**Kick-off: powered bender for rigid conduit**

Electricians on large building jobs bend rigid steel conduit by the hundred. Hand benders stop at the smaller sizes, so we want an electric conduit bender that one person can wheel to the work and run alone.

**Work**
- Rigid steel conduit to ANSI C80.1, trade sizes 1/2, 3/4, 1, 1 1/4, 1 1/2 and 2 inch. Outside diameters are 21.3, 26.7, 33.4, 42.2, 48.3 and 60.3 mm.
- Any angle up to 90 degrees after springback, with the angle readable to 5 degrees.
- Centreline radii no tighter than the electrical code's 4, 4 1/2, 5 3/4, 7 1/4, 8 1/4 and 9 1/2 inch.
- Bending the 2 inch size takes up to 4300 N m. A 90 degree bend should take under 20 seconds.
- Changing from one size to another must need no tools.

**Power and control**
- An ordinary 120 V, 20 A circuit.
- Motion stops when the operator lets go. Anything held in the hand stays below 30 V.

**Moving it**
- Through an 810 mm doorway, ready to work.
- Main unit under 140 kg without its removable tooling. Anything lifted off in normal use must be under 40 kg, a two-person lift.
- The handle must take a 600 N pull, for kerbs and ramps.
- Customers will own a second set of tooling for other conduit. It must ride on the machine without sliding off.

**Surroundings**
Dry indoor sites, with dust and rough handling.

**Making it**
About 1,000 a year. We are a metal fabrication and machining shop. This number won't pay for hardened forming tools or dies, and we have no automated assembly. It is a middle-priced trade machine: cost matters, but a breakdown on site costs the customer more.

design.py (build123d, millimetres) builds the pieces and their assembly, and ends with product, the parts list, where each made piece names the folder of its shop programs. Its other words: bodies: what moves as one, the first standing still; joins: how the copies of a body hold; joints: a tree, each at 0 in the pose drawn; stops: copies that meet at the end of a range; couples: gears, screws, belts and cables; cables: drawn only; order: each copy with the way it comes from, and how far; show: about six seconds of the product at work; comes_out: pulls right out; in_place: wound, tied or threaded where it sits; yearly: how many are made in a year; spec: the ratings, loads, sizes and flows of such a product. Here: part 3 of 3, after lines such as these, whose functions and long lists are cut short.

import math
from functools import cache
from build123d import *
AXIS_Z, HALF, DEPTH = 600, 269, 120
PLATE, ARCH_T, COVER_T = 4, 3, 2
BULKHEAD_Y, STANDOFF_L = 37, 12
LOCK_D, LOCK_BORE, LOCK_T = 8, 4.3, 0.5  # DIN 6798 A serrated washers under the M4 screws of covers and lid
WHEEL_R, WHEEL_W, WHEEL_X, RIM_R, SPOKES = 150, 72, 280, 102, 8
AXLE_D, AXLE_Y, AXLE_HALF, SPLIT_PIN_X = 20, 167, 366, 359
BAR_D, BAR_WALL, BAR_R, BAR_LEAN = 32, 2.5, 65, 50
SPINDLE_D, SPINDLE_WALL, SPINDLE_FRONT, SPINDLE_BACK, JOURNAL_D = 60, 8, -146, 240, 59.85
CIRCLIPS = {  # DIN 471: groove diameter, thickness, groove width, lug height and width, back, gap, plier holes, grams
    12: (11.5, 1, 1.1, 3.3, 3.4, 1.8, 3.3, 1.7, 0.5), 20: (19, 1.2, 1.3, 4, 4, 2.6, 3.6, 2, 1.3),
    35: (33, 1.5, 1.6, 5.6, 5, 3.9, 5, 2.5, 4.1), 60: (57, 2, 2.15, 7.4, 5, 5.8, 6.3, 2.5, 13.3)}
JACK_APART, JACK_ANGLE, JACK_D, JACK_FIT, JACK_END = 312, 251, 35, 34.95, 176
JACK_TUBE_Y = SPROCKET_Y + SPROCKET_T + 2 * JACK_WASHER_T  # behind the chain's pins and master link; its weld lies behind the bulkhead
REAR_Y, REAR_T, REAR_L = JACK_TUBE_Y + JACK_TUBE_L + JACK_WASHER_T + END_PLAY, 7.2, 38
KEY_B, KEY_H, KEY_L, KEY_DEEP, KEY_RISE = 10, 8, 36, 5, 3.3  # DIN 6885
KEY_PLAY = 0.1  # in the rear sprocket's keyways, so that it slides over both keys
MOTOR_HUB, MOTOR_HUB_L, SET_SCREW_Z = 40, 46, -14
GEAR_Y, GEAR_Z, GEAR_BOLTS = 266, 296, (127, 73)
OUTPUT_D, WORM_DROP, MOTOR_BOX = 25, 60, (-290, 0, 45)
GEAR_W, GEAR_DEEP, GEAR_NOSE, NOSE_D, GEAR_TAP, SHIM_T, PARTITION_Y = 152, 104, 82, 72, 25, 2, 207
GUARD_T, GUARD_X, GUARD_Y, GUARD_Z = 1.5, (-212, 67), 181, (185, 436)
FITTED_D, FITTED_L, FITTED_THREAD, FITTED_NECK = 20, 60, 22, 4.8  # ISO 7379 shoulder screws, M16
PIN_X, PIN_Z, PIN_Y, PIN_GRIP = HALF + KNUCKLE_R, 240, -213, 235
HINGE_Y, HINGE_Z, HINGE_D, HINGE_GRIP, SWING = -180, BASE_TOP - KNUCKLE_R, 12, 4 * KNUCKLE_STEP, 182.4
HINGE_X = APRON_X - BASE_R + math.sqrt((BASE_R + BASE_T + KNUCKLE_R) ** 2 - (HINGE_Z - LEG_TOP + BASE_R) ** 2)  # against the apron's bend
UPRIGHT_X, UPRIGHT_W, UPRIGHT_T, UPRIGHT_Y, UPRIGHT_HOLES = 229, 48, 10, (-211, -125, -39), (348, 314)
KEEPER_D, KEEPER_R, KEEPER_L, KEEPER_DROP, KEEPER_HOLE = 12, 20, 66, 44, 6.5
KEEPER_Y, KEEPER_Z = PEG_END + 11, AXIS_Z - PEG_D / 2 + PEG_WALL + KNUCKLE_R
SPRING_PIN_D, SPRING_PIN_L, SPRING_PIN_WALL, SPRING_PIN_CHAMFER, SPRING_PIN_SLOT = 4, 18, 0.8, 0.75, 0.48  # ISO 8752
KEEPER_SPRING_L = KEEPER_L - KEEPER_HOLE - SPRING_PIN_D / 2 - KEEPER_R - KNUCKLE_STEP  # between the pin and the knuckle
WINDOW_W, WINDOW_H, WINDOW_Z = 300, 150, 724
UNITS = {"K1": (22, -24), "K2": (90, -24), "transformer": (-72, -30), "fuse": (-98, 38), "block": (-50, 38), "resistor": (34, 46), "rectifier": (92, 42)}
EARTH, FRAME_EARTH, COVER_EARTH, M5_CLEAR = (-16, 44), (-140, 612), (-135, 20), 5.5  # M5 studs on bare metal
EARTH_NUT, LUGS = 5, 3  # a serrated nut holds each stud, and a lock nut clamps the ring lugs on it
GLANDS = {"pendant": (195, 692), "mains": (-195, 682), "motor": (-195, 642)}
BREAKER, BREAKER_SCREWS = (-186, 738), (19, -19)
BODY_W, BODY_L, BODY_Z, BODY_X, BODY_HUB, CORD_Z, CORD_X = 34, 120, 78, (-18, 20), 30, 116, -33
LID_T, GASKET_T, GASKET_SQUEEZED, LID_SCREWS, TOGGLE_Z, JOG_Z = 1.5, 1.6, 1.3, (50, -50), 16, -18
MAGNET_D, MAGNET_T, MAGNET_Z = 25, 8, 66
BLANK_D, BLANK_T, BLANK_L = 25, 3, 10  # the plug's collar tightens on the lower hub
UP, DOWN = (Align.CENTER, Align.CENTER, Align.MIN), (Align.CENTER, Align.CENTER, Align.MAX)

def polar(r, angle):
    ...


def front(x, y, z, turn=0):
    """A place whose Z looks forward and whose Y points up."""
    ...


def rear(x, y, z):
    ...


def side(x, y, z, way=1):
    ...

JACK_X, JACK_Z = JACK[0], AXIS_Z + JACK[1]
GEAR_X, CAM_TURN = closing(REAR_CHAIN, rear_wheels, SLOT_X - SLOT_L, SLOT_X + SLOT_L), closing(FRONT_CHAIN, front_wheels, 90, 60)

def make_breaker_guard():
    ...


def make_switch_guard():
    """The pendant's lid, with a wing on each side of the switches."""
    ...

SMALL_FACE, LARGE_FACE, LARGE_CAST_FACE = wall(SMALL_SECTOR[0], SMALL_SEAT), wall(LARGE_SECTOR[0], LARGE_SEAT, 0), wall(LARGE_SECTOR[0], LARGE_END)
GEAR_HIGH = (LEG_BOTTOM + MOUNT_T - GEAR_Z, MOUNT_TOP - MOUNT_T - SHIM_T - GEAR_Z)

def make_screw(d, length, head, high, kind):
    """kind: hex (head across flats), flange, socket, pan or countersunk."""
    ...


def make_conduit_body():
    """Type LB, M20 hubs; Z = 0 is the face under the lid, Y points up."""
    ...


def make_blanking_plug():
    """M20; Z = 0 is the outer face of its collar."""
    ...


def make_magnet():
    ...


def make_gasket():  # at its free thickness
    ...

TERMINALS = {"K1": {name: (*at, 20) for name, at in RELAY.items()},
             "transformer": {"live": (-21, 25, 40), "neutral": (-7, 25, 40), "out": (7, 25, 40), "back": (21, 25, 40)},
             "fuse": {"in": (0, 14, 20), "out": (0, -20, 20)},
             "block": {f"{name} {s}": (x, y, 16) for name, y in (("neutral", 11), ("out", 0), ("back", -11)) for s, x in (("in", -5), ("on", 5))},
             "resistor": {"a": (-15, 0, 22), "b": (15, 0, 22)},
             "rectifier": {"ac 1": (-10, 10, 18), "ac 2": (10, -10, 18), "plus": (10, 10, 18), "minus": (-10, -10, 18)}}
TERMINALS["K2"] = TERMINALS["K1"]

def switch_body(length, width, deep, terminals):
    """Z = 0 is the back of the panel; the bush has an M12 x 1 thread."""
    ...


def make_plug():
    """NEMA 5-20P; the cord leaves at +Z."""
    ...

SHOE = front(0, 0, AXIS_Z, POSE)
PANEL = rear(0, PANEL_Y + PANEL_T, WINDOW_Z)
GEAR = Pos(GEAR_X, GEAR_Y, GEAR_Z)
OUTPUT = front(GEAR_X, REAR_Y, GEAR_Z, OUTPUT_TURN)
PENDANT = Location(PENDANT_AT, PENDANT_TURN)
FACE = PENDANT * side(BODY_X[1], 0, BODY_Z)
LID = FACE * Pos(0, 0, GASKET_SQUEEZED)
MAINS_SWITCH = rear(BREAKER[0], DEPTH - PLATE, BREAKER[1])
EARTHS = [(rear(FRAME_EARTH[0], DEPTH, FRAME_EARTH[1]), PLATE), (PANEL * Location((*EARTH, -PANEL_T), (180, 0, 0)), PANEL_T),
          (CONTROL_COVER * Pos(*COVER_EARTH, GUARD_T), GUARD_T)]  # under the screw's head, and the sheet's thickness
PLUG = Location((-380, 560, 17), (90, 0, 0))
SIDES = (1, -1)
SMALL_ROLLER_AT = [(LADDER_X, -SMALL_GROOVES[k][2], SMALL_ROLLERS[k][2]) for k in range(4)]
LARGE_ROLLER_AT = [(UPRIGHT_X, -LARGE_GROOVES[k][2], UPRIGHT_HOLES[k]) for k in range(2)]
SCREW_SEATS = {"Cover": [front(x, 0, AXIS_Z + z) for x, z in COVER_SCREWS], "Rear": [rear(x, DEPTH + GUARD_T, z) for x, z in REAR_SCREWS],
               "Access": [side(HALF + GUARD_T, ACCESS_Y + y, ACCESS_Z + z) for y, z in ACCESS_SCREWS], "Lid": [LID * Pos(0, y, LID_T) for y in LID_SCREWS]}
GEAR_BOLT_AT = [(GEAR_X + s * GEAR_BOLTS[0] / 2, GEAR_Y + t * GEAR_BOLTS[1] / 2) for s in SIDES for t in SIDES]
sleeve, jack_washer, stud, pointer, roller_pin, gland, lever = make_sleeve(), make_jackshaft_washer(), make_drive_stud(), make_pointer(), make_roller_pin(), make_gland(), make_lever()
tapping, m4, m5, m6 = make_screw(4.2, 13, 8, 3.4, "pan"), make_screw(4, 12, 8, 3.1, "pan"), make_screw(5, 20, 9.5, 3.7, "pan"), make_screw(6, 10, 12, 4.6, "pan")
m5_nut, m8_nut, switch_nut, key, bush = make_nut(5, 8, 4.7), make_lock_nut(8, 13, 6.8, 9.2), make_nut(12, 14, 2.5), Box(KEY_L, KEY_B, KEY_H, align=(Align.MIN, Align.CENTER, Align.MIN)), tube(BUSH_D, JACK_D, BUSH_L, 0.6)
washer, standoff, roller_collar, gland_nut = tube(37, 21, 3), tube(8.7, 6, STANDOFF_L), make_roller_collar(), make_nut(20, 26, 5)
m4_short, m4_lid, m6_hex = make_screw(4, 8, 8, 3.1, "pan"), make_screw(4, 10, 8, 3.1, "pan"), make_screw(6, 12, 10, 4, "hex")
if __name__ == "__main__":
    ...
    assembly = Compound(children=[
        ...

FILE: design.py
        MAINS_SWITCH * Location((0, 0, 7), (15, 0, 0)) * lever,  # Breaker lever
        MAINS_SWITCH * Pos(0, 0, PLATE) * make_breaker_guard(),  # Breaker guard
        *[MAINS_SWITCH * Pos(0, y, PLATE + GUARD_T) * m4 for y in BREAKER_SCREWS],  # Breaker screw

        *[rear(x, DEPTH, z) * gland for x, z in GLANDS.values()],  # Gland
        GEAR * Pos(MOTOR_BOX) * gland,  # Gland

        PENDANT * side(CORD_X, 0, CORD_Z, -1) * gland,  # Gland
        *[front(x, DEPTH - PLATE, z) * gland_nut for x, z in GLANDS.values()],  # Gland nut
        PLUG * make_plug(),  # Mains plug
        FACE * make_conduit_body(),  # Pendant body
        PENDANT * make_blanking_plug(),  # Pendant plug
        FACE * make_gasket(),  # Gasket
        LID * make_switch_guard(),  # Switch guard
        *[at * Pos(0, 0, LOCK_T) * m4_lid for at in SCREW_SEATS["Lid"]],  # Lid screw
        LID * Pos(0, TOGGLE_Z) * switch_body(29, 17, 20, (9.5, 0, -9.5)),  # Direction switch
        LID * Pos(0, TOGGLE_Z, 7) * lever,  # Direction lever
        LID * Pos(0, JOG_Z) * switch_body(24, 15, 16, (6, -6)),  # Jog switch
        LID * Pos(0, JOG_Z, 2) * Cylinder(4.05, 14, align=UP),  # Jog button
        *[LID * Pos(0, y, LID_T) * switch_nut for y in (TOGGLE_Z, JOG_Z)],  # Switch nut
        PENDANT * side(BODY_X[0], 0, MAGNET_Z, -1) * make_magnet(),  # Magnet
        PENDANT * side(BODY_X[0] - MAGNET_T + 0.3, 0, MAGNET_Z, -1) * make_screw(5, 16, 11.2, 3.1, "countersunk"),  # Magnet screw
        PENDANT * side(BODY_X[0] + 3, 0, MAGNET_Z) * m5_nut,  # Magnet nut
    ])


# ---- Product

PAINT, ZINC, STEEL, STRONG, ALLOY, SHEET = "light grey paint", "zinc steel", "mild steel S235", "structural steel S355", "alloy steel 42CrMo4", "steel DC01"
MADE = {
    (STEEL, PAINT): ["Leg tube", "Cross tube", "Right leg", "Left leg", "Arch", "Lip", "Bulkhead", "Back plate", "Storage peg", "Jackshaft tube", "Tensioner post",
                     "Gearbox mount", "Gearbox shelf", "Partition", "Right rail", "Left rail", "Knuckle", "Axle collar", "Handle tab", "Handle bar", "Crossbar", "Support base",
                     "Tall upright", "Short upright", "Small support base", "Face plate", "Upright A", "Upright B", "Upright C", "Upright D"],
    (STRONG, PAINT): ["Spindle"],
    (STRONG, ZINC): ["Main sprocket", "Hub", "Tensioner cam"],
    (STEEL, ZINC): ["Roller collar", "Opening ring"],
    (SHEET, PAINT): ["Chain guard", "Access cover", "Control cover"],
    (SHEET, ZINC): ["Front cover", "Breaker guard", "Switch guard", "Pointer"],
    ("galvanised steel DX51D", ZINC): ["Electrical plate", "Gearbox shim"],
    (ALLOY, "steel"): ["Jackshaft"],
    (ALLOY, ZINC): ["Roller pin", *[f"Small pin {k}" for k in "ABCD"]],
    ("wear steel 450 HB", "steel"): ["Pinion"],
    ("steel C45", ZINC): ["Axle", "Drive stud", "Hinge pin", *[f"Roller {k}" for k in "ABCDEF"]],
    ("phenolic laminate", "brown plastic"): ["Sleeve", "Main washer", "Jackshaft washer"],
    ("aluminium A356", "aluminium"): ["Shoe"],
    (ALLOY, "grey paint"): ["Large hook", "Stepped hook"],
    ("cold-heading steel C10C", ZINC): ["Keeper"],
}


def thread(male, d, pitch, start, end):
    return {"male": male, "d": d, "pitch": pitch, "from": tuple(start), "to": tuple(end)}


def bought(name, material, finish, grams, *threads):
    return {"bought": name, "material": material, "finish": finish, "grams": grams, "threads": list(threads)}


def circlip(d):
    floor, t, slot, *_, grams = CIRCLIPS[d]
    return bought(f"shaft circlip DIN 471 {d} x {t}, groove {floor} x {slot}", "spring steel", "blackened steel", grams) | {"flexible": True}


GEAR_MOTOR = "worm gear motor for rectified 120 V mains, 1100 W, short-time duty, with thermal cut-out, 70:1, 25 rpm, 250 N m, self-locking, earthed"
WHEEL, SUPPORT_PIN = "solid wheel 300 x 72, bore 20, plain bearing, rubber, 200 kg", f"detent pin 12 x {PIN_GRIP} with ring"
TOGGLE, JOG = "selector switch with toggle lever, bush M12, on-off-on, one pole, 10 A 250 V", "push button switch M12, momentary, 3 A 250 V"
MAIN_SWITCH = "toggle circuit breaker switch, hydraulic-magnetic, motor delay, 13 A 250 V"  # trips at 350 N m of the gear motor, before a chain breaks
BUSHING = thread(True, 12, 1, (0, 0, 0), (0, 0, 10))
# Hook screws, set screw and tensioner screw go in with thread locker
STANDARD = {"Handle bolt": "ISO4017 M8x20", "Handle nut": "ISO7040 M8", "Axle washer": "ISO7089 M20", "Set screw": "ISO4026 M6x6", "Tensioner screw": "ISO4017 M12x30",
            "Stepped hook screw": "ISO4762 M10x35", "Pointer screw": "ISO4017 M6x12", "Standoff": f"STANDOFF M6x{STANDOFF_L}",
            "Plate screw": "ISO7045 M6x10", "Earth screw": "ISO7045 M5x20", "Earth lock nut": "ISO7040 M5", "Magnet screw": "ISO10642 M5x16", "Magnet nut": "ISO4032 M5",
            "Breaker screw": "ISO7045 M4x12", "Part screw": "TAPPING 4.2x13", "Lid screw": "ISO7045 M4x10", **{f"{name} screw": "ISO7045 M4x8" for name in ("Cover", "Rear", "Access")}}
PIECES = {
    **{name: {"folder": name.lower().replace(" ", "_"), "material": material, "finish": finish} for (material, finish), names in MADE.items() for name in names},
    **{name: {"bought": size} for name, size in STANDARD.items()},
    "Wheel": bought(WHEEL, "PP", "light grey plastic", 900),
    "Tyre": bought(WHEEL, "rubber", "dark grey rubber", 2600),
    "Split pin": bought("split pin ISO 1234 5 x 32, zinc plated, legs bent round the axle", "mild steel", ZINC, 5.7) | {"set": True},
    "Keeper pin": bought(f"slotted spring pin ISO 8752 {SPRING_PIN_D} x {SPRING_PIN_L}, heavy duty, 11.24 kN", "spring steel", "oiled spring steel", 1.05),
    "Keeper spring": bought(f"wave spring for a {KEEPER_D} mm rod, 18 outside, 40 N at {KEEPER_SPRING_L:.1f} long", "spring steel", "oiled spring steel", 2),
    "Grip": bought("handle grip for 32 mm tube, 129 long", "rubber", "dark grey rubber", 45),
    "Gearbox": bought(GEAR_MOTOR, "cast iron", "grey paint", 15000, *[thread(False, 10, 1.5, (x - GEAR_X, y - GEAR_Y, z), (x - GEAR_X, y - GEAR_Y, z - math.copysign(GEAR_TAP, z)))
                                                                      for x, y in GEAR_BOLT_AT for z in GEAR_HIGH]),
    "Motor": bought(GEAR_MOTOR, "steel", "grey paint", 14000, thread(False, 20, 1.5, MOTOR_BOX, Vector(MOTOR_BOX) - (0, 0, 12))),
    "Output shaft": bought(GEAR_MOTOR, "steel", "steel", 540),
    "Output key": bought("parallel key DIN6885 A 8 x 7 x 45, steel C45", "steel C45", "steel", 19),
    "Jackshaft key": bought("parallel key DIN6885 B 10 x 8 x 36, steel C45", "steel C45", "steel", 23),
    "Motor sprocket": bought("sprocket ANSI 40, 13 teeth, hardened, long hub, bored to order: 25, keyway 8", "steel C45", "steel", 310,
                             thread(False, 6, 1, (0, MOTOR_HUB / 2, SET_SCREW_Z), (0, OUTPUT_D / 2, SET_SCREW_Z))),
    "Rear sprocket": bought(f"sprocket ANSI 40, 48 teeth, long hub, bored to order: {JACK_D}, two keyways {KEY_B + KEY_PLAY}", "steel C45", "steel", 2300),
    "Rear chain": bought("roller chain ANSI 40, high strength, breaks at 19 kN, 74 pitches, with master link", "steel", "blackened steel", 580),
    "Front chain": bought("roller chain ANSI 60, high strength, breaks at 44 kN, 84 pitches, with master link", "steel", "blackened steel", 2400),
    "Gearbox bolt": bought("serrated hex flange bolt M10 x 25, class 8.8, zinc plated, DIN 6921", "steel, class 8.8", ZINC, 31, thread(True, 10, 1.5, (0, 0, -3), (0, 0, -25))),
    "Large hook screw": bought("shoulder screw 20 x 60, M16, ISO 7379, 12.9", "alloy steel, class 12.9", "blackened steel", 248, thread(True, 16, 2, (0, 0, -FITTED_NECK), (0, 0, -FITTED_THREAD))),
    "Earth nut": bought("serrated flange nut M5, class 8, zinc plated, DIN 6923", "steel, class 8", ZINC, 2.1, thread(False, 5, 0.8, (0, 0, 0), (0, 0, EARTH_NUT))),
    "Lock washer": bought(f"serrated lock washer M4, external teeth, DIN 6798 A, {LOCK_BORE} x {LOCK_D} x {LOCK_T}, zinc plated", "spring steel", ZINC, 0.14),
    "Bush": bought("wrapped composite bush 35 x 39 x 30", "mild steel strip with sintered bronze and PTFE lining", "tin-plated steel", 52),
    "Jackshaft circlip": circlip(35), "Spindle circlip": circlip(60), "Roller circlip": circlip(20), "Hinge circlip": circlip(12), "Small circlip": circlip(12),
    "Support pin": bought(SUPPORT_PIN, "stainless steel 304", "stainless steel", 225),
    "Pull ring": bought(SUPPORT_PIN, "stainless steel 304", "stainless steel", 3),
    "Contactor": bought("contactor relay DPDT 30 A, with blow-out magnets for 20 A at 125 V DC, coil 24 V", "bakelite", "black plastic", 300),
    "Transformer": bought("control transformer 120 V to 24 V, 2 A", "steel", "dark grey paint", 1100),
    "Fuse holder": bought("fuse holder with slow fuse 6.3 x 32, 1 A 250 V", "bakelite", "black plastic", 15),
    "Terminal block": bought("barrier terminal block, 3 poles, 30 A", "bakelite", "black plastic", 35),
    "Brake resistor": bought("wirewound resistor 5 ohm 50 W", "aluminium", "aluminium", 35),
    "Rectifier": bought("bridge rectifier 35 A 600 V, with varistor 150 V", "aluminium", "black plastic", 25),
    "Breaker": bought(MAIN_SWITCH, "bakelite", "black plastic", 60, *[thread(False, 4, 0.7, (0, y, 0), (0, y, -9)) for y in BREAKER_SCREWS]),
    "Breaker lever": bought(MAIN_SWITCH, "PA6", "white plastic", 1),
    "Gland": bought("cable gland M20 x 1.5, cable 7 to 13 mm, nylon, IP68", "PA6", "dark grey plastic", 13, thread(True, 20, 1.5, (0, 0, 0), (0, 0, -9))),
    "Gland nut": bought("gland lock nut M20 x 1.5, nylon", "PA6", "dark grey plastic", 2, thread(False, 20, 1.5, (0, 0, 0), (0, 0, 5))),
    "Mains plug": bought("NEMA mains plug 5-20P, 20 A, with cord SJT 12/3", "PVC", "black plastic", 60),
    "Pendant body": bought("conduit body type LB, M20, die cast, with a hole for the magnet", "aluminium A380", "aluminium", 150,
                           *[thread(False, 4, 0.7, (0, y, 0), (0, y, -9)) for y in LID_SCREWS],
                           thread(False, 20, 1.5, (0, BLANK_T - BODY_Z, -BODY_X[1]), (0, BLANK_T + 16 - BODY_Z, -BODY_X[1])),
                           thread(False, 20, 1.5, (0, CORD_Z - BODY_Z, CORD_X - BODY_X[1]), (0, CORD_Z - BODY_Z, CORD_X - BODY_X[1] + 14))),
    "Pendant plug": bought("blanking plug M20 x 1.5 with collar, hexagon socket 10, nylon", "PA6", "black plastic", 4, thread(True, 20, 1.5, (0, 0, BLANK_T), (0, 0, BLANK_T + BLANK_L))),
    "Gasket": bought("conduit body gasket, neoprene, 1.6 thick", "rubber CR", "black rubber", 3),
    "Direction switch": bought(TOGGLE, "bakelite", "nickel", 20, BUSHING),
    "Direction lever": bought(TOGGLE, "brass", "chrome", 5),
    "Jog switch": bought(JOG, "bakelite", "nickel", 15, BUSHING),
    "Jog button": bought(JOG, "PA6", "black plastic", 1),
    "Switch nut": bought("panel nut M12 x 1", "brass", "nickel", 1, thread(False, 12, 1, (0, 0, 0), (0, 0, 2.5))),
    "Magnet": bought("neodymium pot magnet 25 x 8, countersunk for M5, holds 140 N", "steel", "nickel", 26),
}


def one(*names):
    return [name if name[-1].isdigit() else f"{name}-1" for name in names]


def each(name, last, first=1):
    return [f"{name}-{k}" for k in range(first, last + 1)]


def joined(how, base, *others):
    return [[other, *one(base), how] for other in one(*others)]


def put(way, travel, *names):
    return {"put": [name if name[0] == "@" else one(name)[0] for name in names], "from": tuple(way), "travel": travel}


def locked(way, name):
    """The lock washers of a cover, then its screws."""
    owners = [cover for cover, seats in SCREW_SEATS.items() for _ in seats]
    washers = [f"Lock washer-{k}" for k, cover in enumerate(owners, 1) if cover == name]
    return put(way, 20, *washers), put(way, 20, *each(f"{name} screw", len(washers)))


def group(name, first, *steps):
    return {"group": name, "steps": [{"put": one(*first)}, *steps]}


def hinge(name, on, at, axis=(0, 1, 0), **more):
    return {"name": name, "type": "hinge", "on": on, "moves": name, "at": tuple(at), "axis": tuple(axis), **more}


def point(place, *at):
    return (place * Pos(*at)).position


def outward(place):
    return Plane(place).z_dir


def cable(d, colour, *points):
    points = [Vector(p) for p in points]
    ways = [(b - a).normalized() for a, b in zip([points[0], *points], [*points[1:], points[-1]])]
    return {"d": d, "finish": f"{colour} rubber", "through": [["frame", tuple(p), tuple(way)] for p, way in zip(points, ways)]}


def lead(d, colour, *corners):
    """Straight runs, with bends of four diameters between them."""
    path = Wire(FilletPolyline(*corners, radius=4 * d).edges())
    places = [(path @ 0, path % 0), *[(edge @ 1, edge % 1) for edge in path.order_edges()]]
    return {"d": d, "finish": f"{colour} rubber", "through": [["frame", tuple(p), tuple(way)] for p, way in places]}


def wire(d, colour, a, b):
    """Rises from its terminals and crosses above the parts on the electrical plate."""
    return cable(d, colour, a, *[(p.X, CROSSING_Y, p.Z) for p in (a + (b - a) * 0.03, b + (a - b) * 0.03)], b)


def lug(stud, way):
    """A wire's last points: it comes down beside an earth stud, whose tip looks along Y by way, and turns in between the nuts."""
    return stud + (0, way * 22, 18), stud + (0, way * 3, 13), stud + (0, 0, 2.5)


def terminal(name, which):
    return point(PANEL * Pos(*UNITS[name]), *TERMINALS[name][which])


FORE, AFT, LEFT, RIGHT, ABOVE, BELOW = (0, -1, 0), (0, 1, 0), (-1, 0, 0), (1, 0, 0), (0, 0, 1), (0, 0, -1)
CORD = {name: Vector(x, DEPTH - 22, z) for name, (x, z) in GLANDS.items()}  # where each sheath ends, inside the housing
POWER, CONTROL = 3.2, 2.5  # over the insulation of 12 and 16 AWG
LOOP_Y, CROSSING_Y, LOOP_X = 56, DEPTH - 13, -156  # the breaker's leads turn behind the bulkhead, and come back beside the electrical plate
FRAME_STUD, PLATE_STUD, COVER_STUD = (point(at, 0, 0, -t - EARTH_NUT - LUGS / 2) for at, t in EARTHS)
MOTOR_IN, PENDANT_IN = point(GEAR, *MOTOR_BOX), point(PENDANT, -12, 0, CORD_Z)
BREAKER_IN, BREAKER_OUT = (point(MAINS_SWITCH, 0, y, -42) for y in (-16, 16))
TOGGLE_TABS, JOG_TABS = [point(LID, 0, TOGGLE_Z + y, -26) for y in (9.5, 0, -9.5)], [point(LID, 0, JOG_Z + y, -22) for y in (6, -6)]
THROUGH = {name: (p, p + (0, 55, 0)) for name, p in CORD.items()}
CABLES = [
    cable(10, "black", *THROUGH["pendant"], (190, 245, 700), (185, 360, 690), (190, 460, 655), (200, 560, 570), (200, 620, 460), (185, 640, 350), (155, 650, 250),
          (120, 665, 165), (90, 730, 70), (125, 815, 25), *[Vector(190, 745, 5) + Vector(polar(100, a)) for a in range(45, -226, -45)], (210, 810, 32),
          (290, 755, 72), point(PENDANT, -105, 0, CORD_Z - 3), point(PENDANT, CORD_X - 30, 0, CORD_Z), PENDANT_IN),
    cable(11, "black", *THROUGH["mains"], (-205, 250, 660), (-225, 330, 520), (-290, 370, 250), (-370, 400, 50), point(PLUG, 0, 0, 100), point(PLUG, 0, 0, 62)),
    cable(12, "black", *THROUGH["motor"], (-185, 215, 600), (-140, 260, 470), MOTOR_IN + (0, 0, 40), MOTOR_IN - (0, 0, 12)),
    lead(POWER, "black", CORD["mains"], *[(p.X, LOOP_Y, p.Z) for p in (CORD["mains"], BREAKER_IN)], BREAKER_IN),
    *[lead(POWER, "black", BREAKER_OUT, (BREAKER_OUT.X, LOOP_Y, BREAKER_OUT.Z), *[(LOOP_X, y, BREAKER_OUT.Z) for y in (LOOP_Y, CROSSING_Y)], (end.X, CROSSING_Y, end.Z), end)
      for end in (terminal("rectifier", "ac 1"), terminal("fuse", "in"))],
    *[wire(d, colour, CORD[cord], terminal(*to)) for d, colour, cord, to in (
        (POWER, "white", "mains", ("block", "neutral in")), (POWER, "red", "motor", ("K1", "a")), (POWER, "black", "motor", ("K1", "b")),
        (CONTROL, "white", "pendant", ("block", "out on")), (CONTROL, "red", "pendant", ("K1", "coil")), (CONTROL, "black", "pendant", ("K2", "coil")))],
    cable(POWER, "green", CORD["mains"], CORD["mains"] + (10, -16, -10), *lug(FRAME_STUD, -1)),
    cable(POWER, "green", *lug(FRAME_STUD, -1)[::-1], (-128, 107, 680), (-20, 107, 785), *lug(PLATE_STUD, 1)),
    cable(POWER, "green", *lug(COVER_STUD, -1)[::-1], (170, 85, 730), (150, 95, 790), (70, 107, 790), *lug(PLATE_STUD, 1)),  # long enough to take the cover off
    *[cable(d, "green", CORD[cord], (0.95 * CORD[cord].X, CROSSING_Y, CORD[cord].Z + 6), PLATE_STUD + (0, 47, 15), *lug(PLATE_STUD, 1)) for d, cord in ((POWER, "motor"), (CONTROL, "pendant"))],
    *[wire(CONTROL, colour, terminal(*a), terminal(*b)) for colour, a, b in (
        ("black", ("fuse", "out"), ("transformer", "live")), ("white", ("block", "neutral on"), ("transformer", "neutral")),
        ("blue", ("transformer", "out"), ("block", "out in")), ("blue", ("transformer", "back"), ("block", "back in")),
        ("blue", ("block", "back on"), ("K1", "common")), ("blue", ("K1", "common"), ("K2", "common")))],
    *[wire(POWER, colour, terminal(*a), terminal(*b)) for colour, a, b in (
        ("white", ("block", "neutral on"), ("rectifier", "ac 2")),
        ("red", ("rectifier", "plus"), ("K1", "no a")), ("red", ("rectifier", "plus"), ("K2", "no b")),  # K2 swaps the poles
        ("black", ("rectifier", "minus"), ("K1", "no b")), ("black", ("rectifier", "minus"), ("K2", "no a")),
        ("red", ("K1", "nc a"), ("K2", "a")), ("black", ("K1", "nc b"), ("K2", "b")),  # K2 reaches the motor only through K1's back contacts, so the two can't short the bridge
        ("black", ("K2", "nc a"), ("resistor", "a")), ("black", ("resistor", "b"), ("K2", "nc b")))],  # brakes the motor when both have dropped
    *[cable(1.6, colour, a, (a + b) / 2 + Plane(LID).x_dir * bow - outward(LID) * 3, b) for colour, a, b, bow in (
        ("white", PENDANT_IN, JOG_TABS[1], 11), ("white", JOG_TABS[0], TOGGLE_TABS[1], -8), ("red", PENDANT_IN, TOGGLE_TABS[0], 2),
        ("black", PENDANT_IN, TOGGLE_TABS[2], -6), ("green", PENDANT_IN, point(PENDANT, -9, 0, MAGNET_Z), 7))],
]
TORQUE, MOTOR_TORQUE = 4300, 250  # N m, to bend 2 inch conduit and from the gear motor; the chains gear it down by 23.4
PARTS = ["Contactor-1", "Contactor-2", "Transformer", "Fuse holder", "Terminal block", "Brake resistor", "Rectifier"]
LADDERS = [*each("Upright A", 2), "Upright B", "Upright C", "Upright D"]

product = {
    "name": "Electric conduit bender",
    "yearly": 1000,
    "pieces": PIECES,

    "bodies": {
        "frame": one("Cross tube"),
        "motor": one("Output shaft", "Output key", "Motor sprocket", "Set screw"),
        "jackshaft": one("Jackshaft", "Pinion", "Rear sprocket", "Jackshaft circlip", *each("Jackshaft key", 2)),
        "bend": one("Main sprocket", "Hub", *each("Sleeve", 2)),
        "shoe": one("Shoe", "Large hook", "Stepped hook", *each("Large hook screw", 3), *each("Stepped hook screw", 4), *each("Drive stud", 4), *each("Pointer", 2), *each("Pointer screw", 2)),
        "small support": one("Small support base", "Face plate", *LADDERS, *each("Knuckle", 11, 10)),
        **{f"roller {k}": one(f"Roller {k}") for k in "ABCDEF"},
        **{f"pin {k}": one(f"Small pin {k}", f"Small circlip-{n}") for n, k in enumerate("ABCD", 1)},
        **{f"pin {k}": [f"Roller pin-{n}", f"Roller circlip-{n}", *each("Roller collar", 2 * n, 2 * n - 1)] for n, k in enumerate("EF", 1)},  # the collars lie loose on their pins
        "keeper": one("Keeper", "Keeper pin"),
        "right wheel": ["Wheel-1", "Tyre-1"], "left wheel": ["Wheel-2", "Tyre-2"],
        "main switch": one("Breaker lever"), "direction": one("Direction lever"), "jog": one("Jog button"),
    },
    "joins": [  # all welds are MIG; knuckles and uprights are welded on mandrels that keep their holes in line
        *joined("weld", "Cross tube", *each("Leg tube", 2), "Bulkhead"),
        *joined("weld", "Leg tube-1", "Right leg", "Bulkhead", "Back plate"),
        *joined("weld", "Leg tube-2", "Left leg", "Bulkhead", "Back plate", "Knuckle-1", "Knuckle-2"),
        *joined("weld", "Arch", "Bulkhead", "Back plate", "Lip", "Right leg", "Left leg"),
        *joined("weld", "Bulkhead", "Spindle", "Jackshaft tube", "Tensioner post"),
        *joined("weld", "Back plate", "Spindle", "Jackshaft tube", "Gearbox mount", "Gearbox shelf", "Right rail", "Left rail", *each("Handle tab", 2)),
        *joined("weld", "Storage peg", "Knuckle-12"), *joined("press", "Keeper", "Keeper pin"),
        *joined("weld", "Spindle", "Storage peg"), *joined("weld", "Gearbox mount", "Gearbox shelf", "Partition"), *joined("weld", "Gearbox shelf", "Partition"),
        *joined("weld", "Right leg", "Right rail", "Axle collar-1", "Knuckle-3", "Knuckle-4"), *joined("weld", "Left leg", "Left rail", "Axle collar-2"),
        *joined("weld", "Handle bar-1", "Crossbar", "Handle tab-3"), *joined("weld", "Handle bar-2", "Crossbar", "Handle tab-4"),
        *joined("weld", "Jackshaft", "Pinion"),  # one fillet on the pinion's front face only, outboard of the chain, where the shaft hardly bends
        *joined("weld", "Hub", "Main sprocket"),
        *joined("weld", "Front cover", "Opening ring"),
        *joined("weld", "Support base", *each("Tall upright", 2), "Short upright", *each("Knuckle", 9, 5)),
        *joined("weld", "Small support base", "Face plate", *LADDERS, *each("Knuckle", 11, 10)), *joined("weld", "Face plate", *LADDERS),
        *[[f"Small circlip-{n}", f"Small pin {k}-1", "snap"] for n, k in enumerate("ABCD", 1)],
        *joined("press", "Jackshaft tube", *each("Bush", 2)), *joined("press", "Hub", *each("Sleeve", 2)), *joined("press", "Shoe", *each("Drive stud", 4)),
        *joined("press", "Bulkhead", *each("Standoff", 4)), *joined("press", "Handle bar-1", "Grip-1"), *joined("press", "Handle bar-2", "Grip-2"),
        *joined("snap", "Knuckle-4", "Support pin"),
        *joined("snap", "Spindle", "Spindle circlip"), *joined("snap", "Jackshaft", "Jackshaft circlip"),
        *[[f"Roller circlip-{k}", f"Roller pin-{k}", "snap"] for k in (1, 2)], *joined("snap", "Hinge pin", *each("Hinge circlip", 2)),
        *joined("stake", "Axle", *each("Split pin", 2)),
    ],

    "joints": [
        hinge("motor", "frame", (GEAR_X, REAR_Y, GEAR_Z), holds_by=one("Gearbox", "Output shaft")),
        hinge("jackshaft", "frame", (JACK_X, JACK_TUBE_Y, JACK_Z)),
        hinge("bend", "frame", (0, 0, AXIS_Z)),
        {"name": "shoe change", "type": "slide", "on": "bend", "moves": "shoe", "at": (0, 0, AXIS_Z), "axis": FORE, "range": [0, -SPINDLE_FRONT], "comes_out": True},
        hinge("small support", "frame", (HINGE_X, HINGE_Y, HINGE_Z), range=[0, SWING], holds_by="hand"),
        *[joint for k, at in zip("ABCDEF", SMALL_ROLLER_AT + LARGE_ROLLER_AT)
          for joint in (hinge(f"pin {k}", "frame" if k in "EF" else "small support", at), hinge(f"roller {k}", f"pin {k}", at))],
        *[hinge(name, "frame", (s * WHEEL_X, AXLE_Y, WHEEL_R), RIGHT) for name, s in zip(("right wheel", "left wheel"), SIDES)],
        hinge("keeper", "frame", (0, KEEPER_Y, KEEPER_Z), holds_by="hand"),
        hinge("main switch", "frame", point(MAINS_SWITCH, 0, 0, 7), RIGHT, range=[0, 30]),
        hinge("direction", "frame", point(LID, 0, TOGGLE_Z, 7), Plane(LID).x_dir, range=[-13, 13]),
        {"name": "jog", "type": "slide", "on": "frame", "moves": "jog", "at": tuple(point(LID, 0, JOG_Z, 7)), "axis": tuple(-outward(LID)), "range": [0, 2]},
    ],
    "stops": [
        {"joint": "shoe change", "at": 0, "between": one("Shoe", "Main sprocket")},
        *[{"joint": "small support", "at": at, "between": one("Small support base", "Support base")} for at in (0, SWING)],
    ],
    "couples": [
        {"follows": "jackshaft", "drive": "motor", "between": one("Rear sprocket", "Motor sprocket"), "belt": "Rear chain-1"},
        {"follows": "bend", "drive": "jackshaft", "between": one("Main sprocket", "Pinion"), "belt": "Front chain-1"},
    ],
    "cables": CABLES,
    "order": [
        group("bulkhead", ["Bulkhead"], put(FORE, 20, *each("Standoff", 4))),
        group("peg", ["Storage peg"], put(AFT, 50, "Knuckle-12")),
        group("frame", ["Cross tube"],
              put(RIGHT, 20, "Leg tube-1"), put(LEFT, 20, "Leg tube-2"), put(RIGHT, 80, "Right leg"), put(LEFT, 80, "Left leg"),
              put(ABOVE, 100, "@bulkhead"), put(AFT, 400, "Spindle"), put(AFT, 120, "Jackshaft tube"), put(FORE, 40, "Tensioner post"), put(AFT, 150, "Back plate"),
              put(ABOVE, 620, "Arch"), put(FORE, 250, "Lip"), put(AFT, 40, "@peg"), put(AFT, 220, "Gearbox mount"), put(AFT, 220, "Gearbox shelf"), put(AFT, 160, "Partition"),
              put(AFT, 320, "Right rail", "Left rail"), put(AFT, 40, *each("Handle tab", 2)), put(ABOVE, 30, *each("Knuckle", 2)),
              put(RIGHT, 30, "Knuckle-3", "Knuckle-4", "Axle collar-1"), put(LEFT, 30, "Axle collar-2")),
        {"put": ["@frame"]},
        put(FORE, 50, "Bush-1"), put(AFT, 50, "Bush-2"), put(FORE, 30, "Jackshaft washer-2"), put(FORE, 30, "Jackshaft washer-1"),
        group("jackshaft", ["Jackshaft"], put(FORE, 30, "Pinion")), put(FORE, 190, "@jackshaft"),
        put(AFT, 60, "Jackshaft washer-3"), put(LEFT, 15, "Jackshaft key-1"), put(RIGHT, 15, "Jackshaft key-2"), put(AFT, 60, "Rear sprocket"), put(AFT, 15, "Jackshaft circlip"),
        group("gear motor", ["Gearbox", "Motor", "Output shaft"], put(Plane(OUTPUT).x_dir, 15, "Output key"), put(FORE, 50, "Motor sprocket"),
              put(Plane(OUTPUT).y_dir, 15, "Set screw"), put(ABOVE, 20, "Gland-4")),
        put(AFT, 320, "@gear motor"), put(AFT, 120, "Gearbox shim"), put(ABOVE, 30, *each("Gearbox bolt", 4)), put(BELOW, 30, *each("Gearbox bolt", 8, 5)),
        {"put": one("Rear chain"), "in_place": "wound"}, {"put": one("Chain guard"), "path": [(0, 0, 45), (-360, 0, 0)]},
        put(RIGHT, 20, "Access cover"), *locked(RIGHT, "Access"), put(FORE, 200, "Main washer"),
        group("main sprocket", ["Hub"], put(AFT, 40, "Main sprocket"), put(FORE, 60, "Sleeve-1"), put(AFT, 60, "Sleeve-2")),
        put(FORE, 200, "@main sprocket"), put(FORE, 15, "Spindle circlip"), put(FORE, 40, "Tensioner cam"), put(FORE, 40, "Tensioner screw"),
        {"put": one("Front chain"), "in_place": "wound"}, group("front cover", ["Front cover"], put(AFT, 20, "Opening ring")),
        {"put": ["@front cover"], "path": [(0, -10, 0), (0, 0, 25), (0, -200, 0)]}, *locked(FORE, "Cover"),
        {"put": one("Breaker", "Breaker lever"), "path": [(0, -30, 0), (120, 0, 0), (0, 100, 0)]}, put(AFT, 30, "Breaker guard"), put(AFT, 30, *each("Breaker screw", 2)),
        put(AFT, 20, *each("Gland", 3)), put(AFT, 20, "Earth screw-1"),
        *[{"put": [nut], "path": [(0, -30, 0), (-x, 0, WINDOW_Z - z), (0, 60, 0)]} for nut, (x, z) in zip([*each("Gland nut", 3), "Earth nut-1", "Earth lock nut-1"], [*GLANDS.values(), FRAME_EARTH, FRAME_EARTH])],
        group("controls", ["Electrical plate"], put(FORE, 20, "Earth screw-2"), put(AFT, 20, "Earth nut-2"), put(AFT, 20, "Earth lock nut-2"), put(AFT, 20, *PARTS), put(AFT, 60, *each("Part screw", 12))),
        put(AFT, 100, "@controls"), put(AFT, 80, *each("Plate screw", 4)),
        group("cover", ["Control cover"], put(AFT, 20, "Earth screw-3"), put(FORE, 20, "Earth nut-3"), put(FORE, 20, "Earth lock nut-3")), put(AFT, 30, "@cover"),
        *locked(AFT, "Rear"),
        put(RIGHT, 700, "Axle"), put(RIGHT, 100, "Wheel-1", "Tyre-1"), put(LEFT, 100, "Wheel-2", "Tyre-2"), put(RIGHT, 20, "Axle washer-1"), put(LEFT, 20, "Axle washer-2"),
        put(ABOVE, 30, *each("Split pin", 2)), {"put": one("Keeper spring"), "path": [(0, 0, 22), (0, 70, 0)]}, put(AFT, 70, "Keeper"), {"put": one("Keeper pin"), "path": [(0, 0, 22), (0, 70, 0)]},
        group("handle", ["Crossbar"], put(RIGHT, 20, "Handle bar-1"), put(LEFT, 20, "Handle bar-2"), put(FORE, 20, *each("Handle tab", 4, 3)),
              put((0, *polar(1, 90 - BAR_LEAN)), 140, *each("Grip", 2))),
        put(ABOVE, 300, "@handle"), put(RIGHT, 30, *each("Handle bolt", 2)), put(LEFT, 30, *each("Handle bolt", 4, 3)),
        put(LEFT, 15, *each("Handle nut", 2)), put(RIGHT, 15, *each("Handle nut", 4, 3)),
        group("small support", ["Small support base"], put(ABOVE, 20, *LADDERS), put(RIGHT, 20, "Face plate"), put(BELOW, 20, *each("Knuckle", 11, 10)),
              *[step for n, k in enumerate("ABCD", 1) for step in (put(LEFT, 50, f"Roller {k}"), put(AFT, 70, f"Small pin {k}"), put(FORE, 15, f"Small circlip-{n}"))]),
        group("support", ["Support base"], put(ABOVE, 20, *each("Tall upright", 2), "Short upright"), put(LEFT, 30, *each("Knuckle", 7, 5)), put(RIGHT, 20, *each("Knuckle", 9, 8)),
              put(LEFT, 60, "Roller F"), put(LEFT, 60, *each("Roller collar", 4, 3)), put(AFT, 110, "Roller pin-2"), put(FORE, 15, "Roller circlip-2"),
              put(LEFT, 60, "Roller E"), put(LEFT, 60, *each("Roller collar", 2)), put(FORE, 110, "Roller pin-1"), put(AFT, 15, "Roller circlip-1"),
              put(ABOVE, 120, "@small support"), put(FORE, 135, "Hinge pin"), put(AFT, 15, "Hinge circlip-1"), put(FORE, 15, "Hinge circlip-2")),
        put(RIGHT, 100, "@support"), put(FORE, 260, "Support pin", "Pull ring"),
        group("shoe", ["Shoe"], put(AFT, 40, *each("Drive stud", 4)), put(AFT, 20, *each("Pointer", 2)), put(AFT, 20, *each("Pointer screw", 2)),
              {"put": one("Large hook"), "path": [tuple(outward(SHOE * LARGE_FACE) * 8), (0, -200, 0)]}, put(outward(SHOE * LARGE_FACE), 110, *each("Large hook screw", 3)),
              put(outward(SHOE * SMALL_FACE), 10, "Stepped hook"), put(outward(SHOE * SMALL_FACE), 40, *each("Stepped hook screw", 4))),
        put(FORE, 300, "@shoe"),
        group("lid", ["Switch guard"], put(-outward(LID), 30, "Direction switch", "Direction lever"), put(-outward(LID), 30, "Jog switch", "Jog button"), put(outward(LID), 30, *each("Switch nut", 2))),
        group("pendant", ["Pendant body"], put(BELOW, 15, "Pendant plug"), put(-outward(LID), 20, "Gland-5", "Magnet"), put(-outward(LID), 20, "Magnet screw"),
              put(outward(LID), 40, "Magnet nut"), put(outward(LID), 10, "Gasket"), put(outward(LID), 40, "@lid"), *locked(outward(LID), "Lid")),
        put(ABOVE, 50, "@pendant"), put(ABOVE, 50, "Mains plug"),
    ],
    "show": [
        {"move": {"small support": SWING, "main switch": 30, "direction": -13}, "seconds": 1},
        {"move": {"jog": 2}, "seconds": 0.2},
        {"move": {"motor": 2700}, "seconds": 2.6, "steady": True},
        {"move": {"jog": 0, "direction": 13}, "seconds": 0.3},
        {"move": {"jog": 2}, "seconds": 0.2},
        {"move": {"motor": 0}, "seconds": 1.6, "steady": True},
        {"move": {"jog": 0, "direction": 0, "small support": 0}, "seconds": 0.8},
    ],
    "spec": {
        "volts": 120, "watts": 1400, "ip": 20,
        "work": [{"drive": "motor", "by": "motor", "out": "bend", "newtons": TORQUE * 1000, "rated": MOTOR_TORQUE * 1000}],
        "loads": [{"joint": "bend", "newton_metres": TORQUE}, {"on": "Roller F-1", "newtons": round(TORQUE * 1000 / UPRIGHT_X), "way": BELOW}],
    },
}
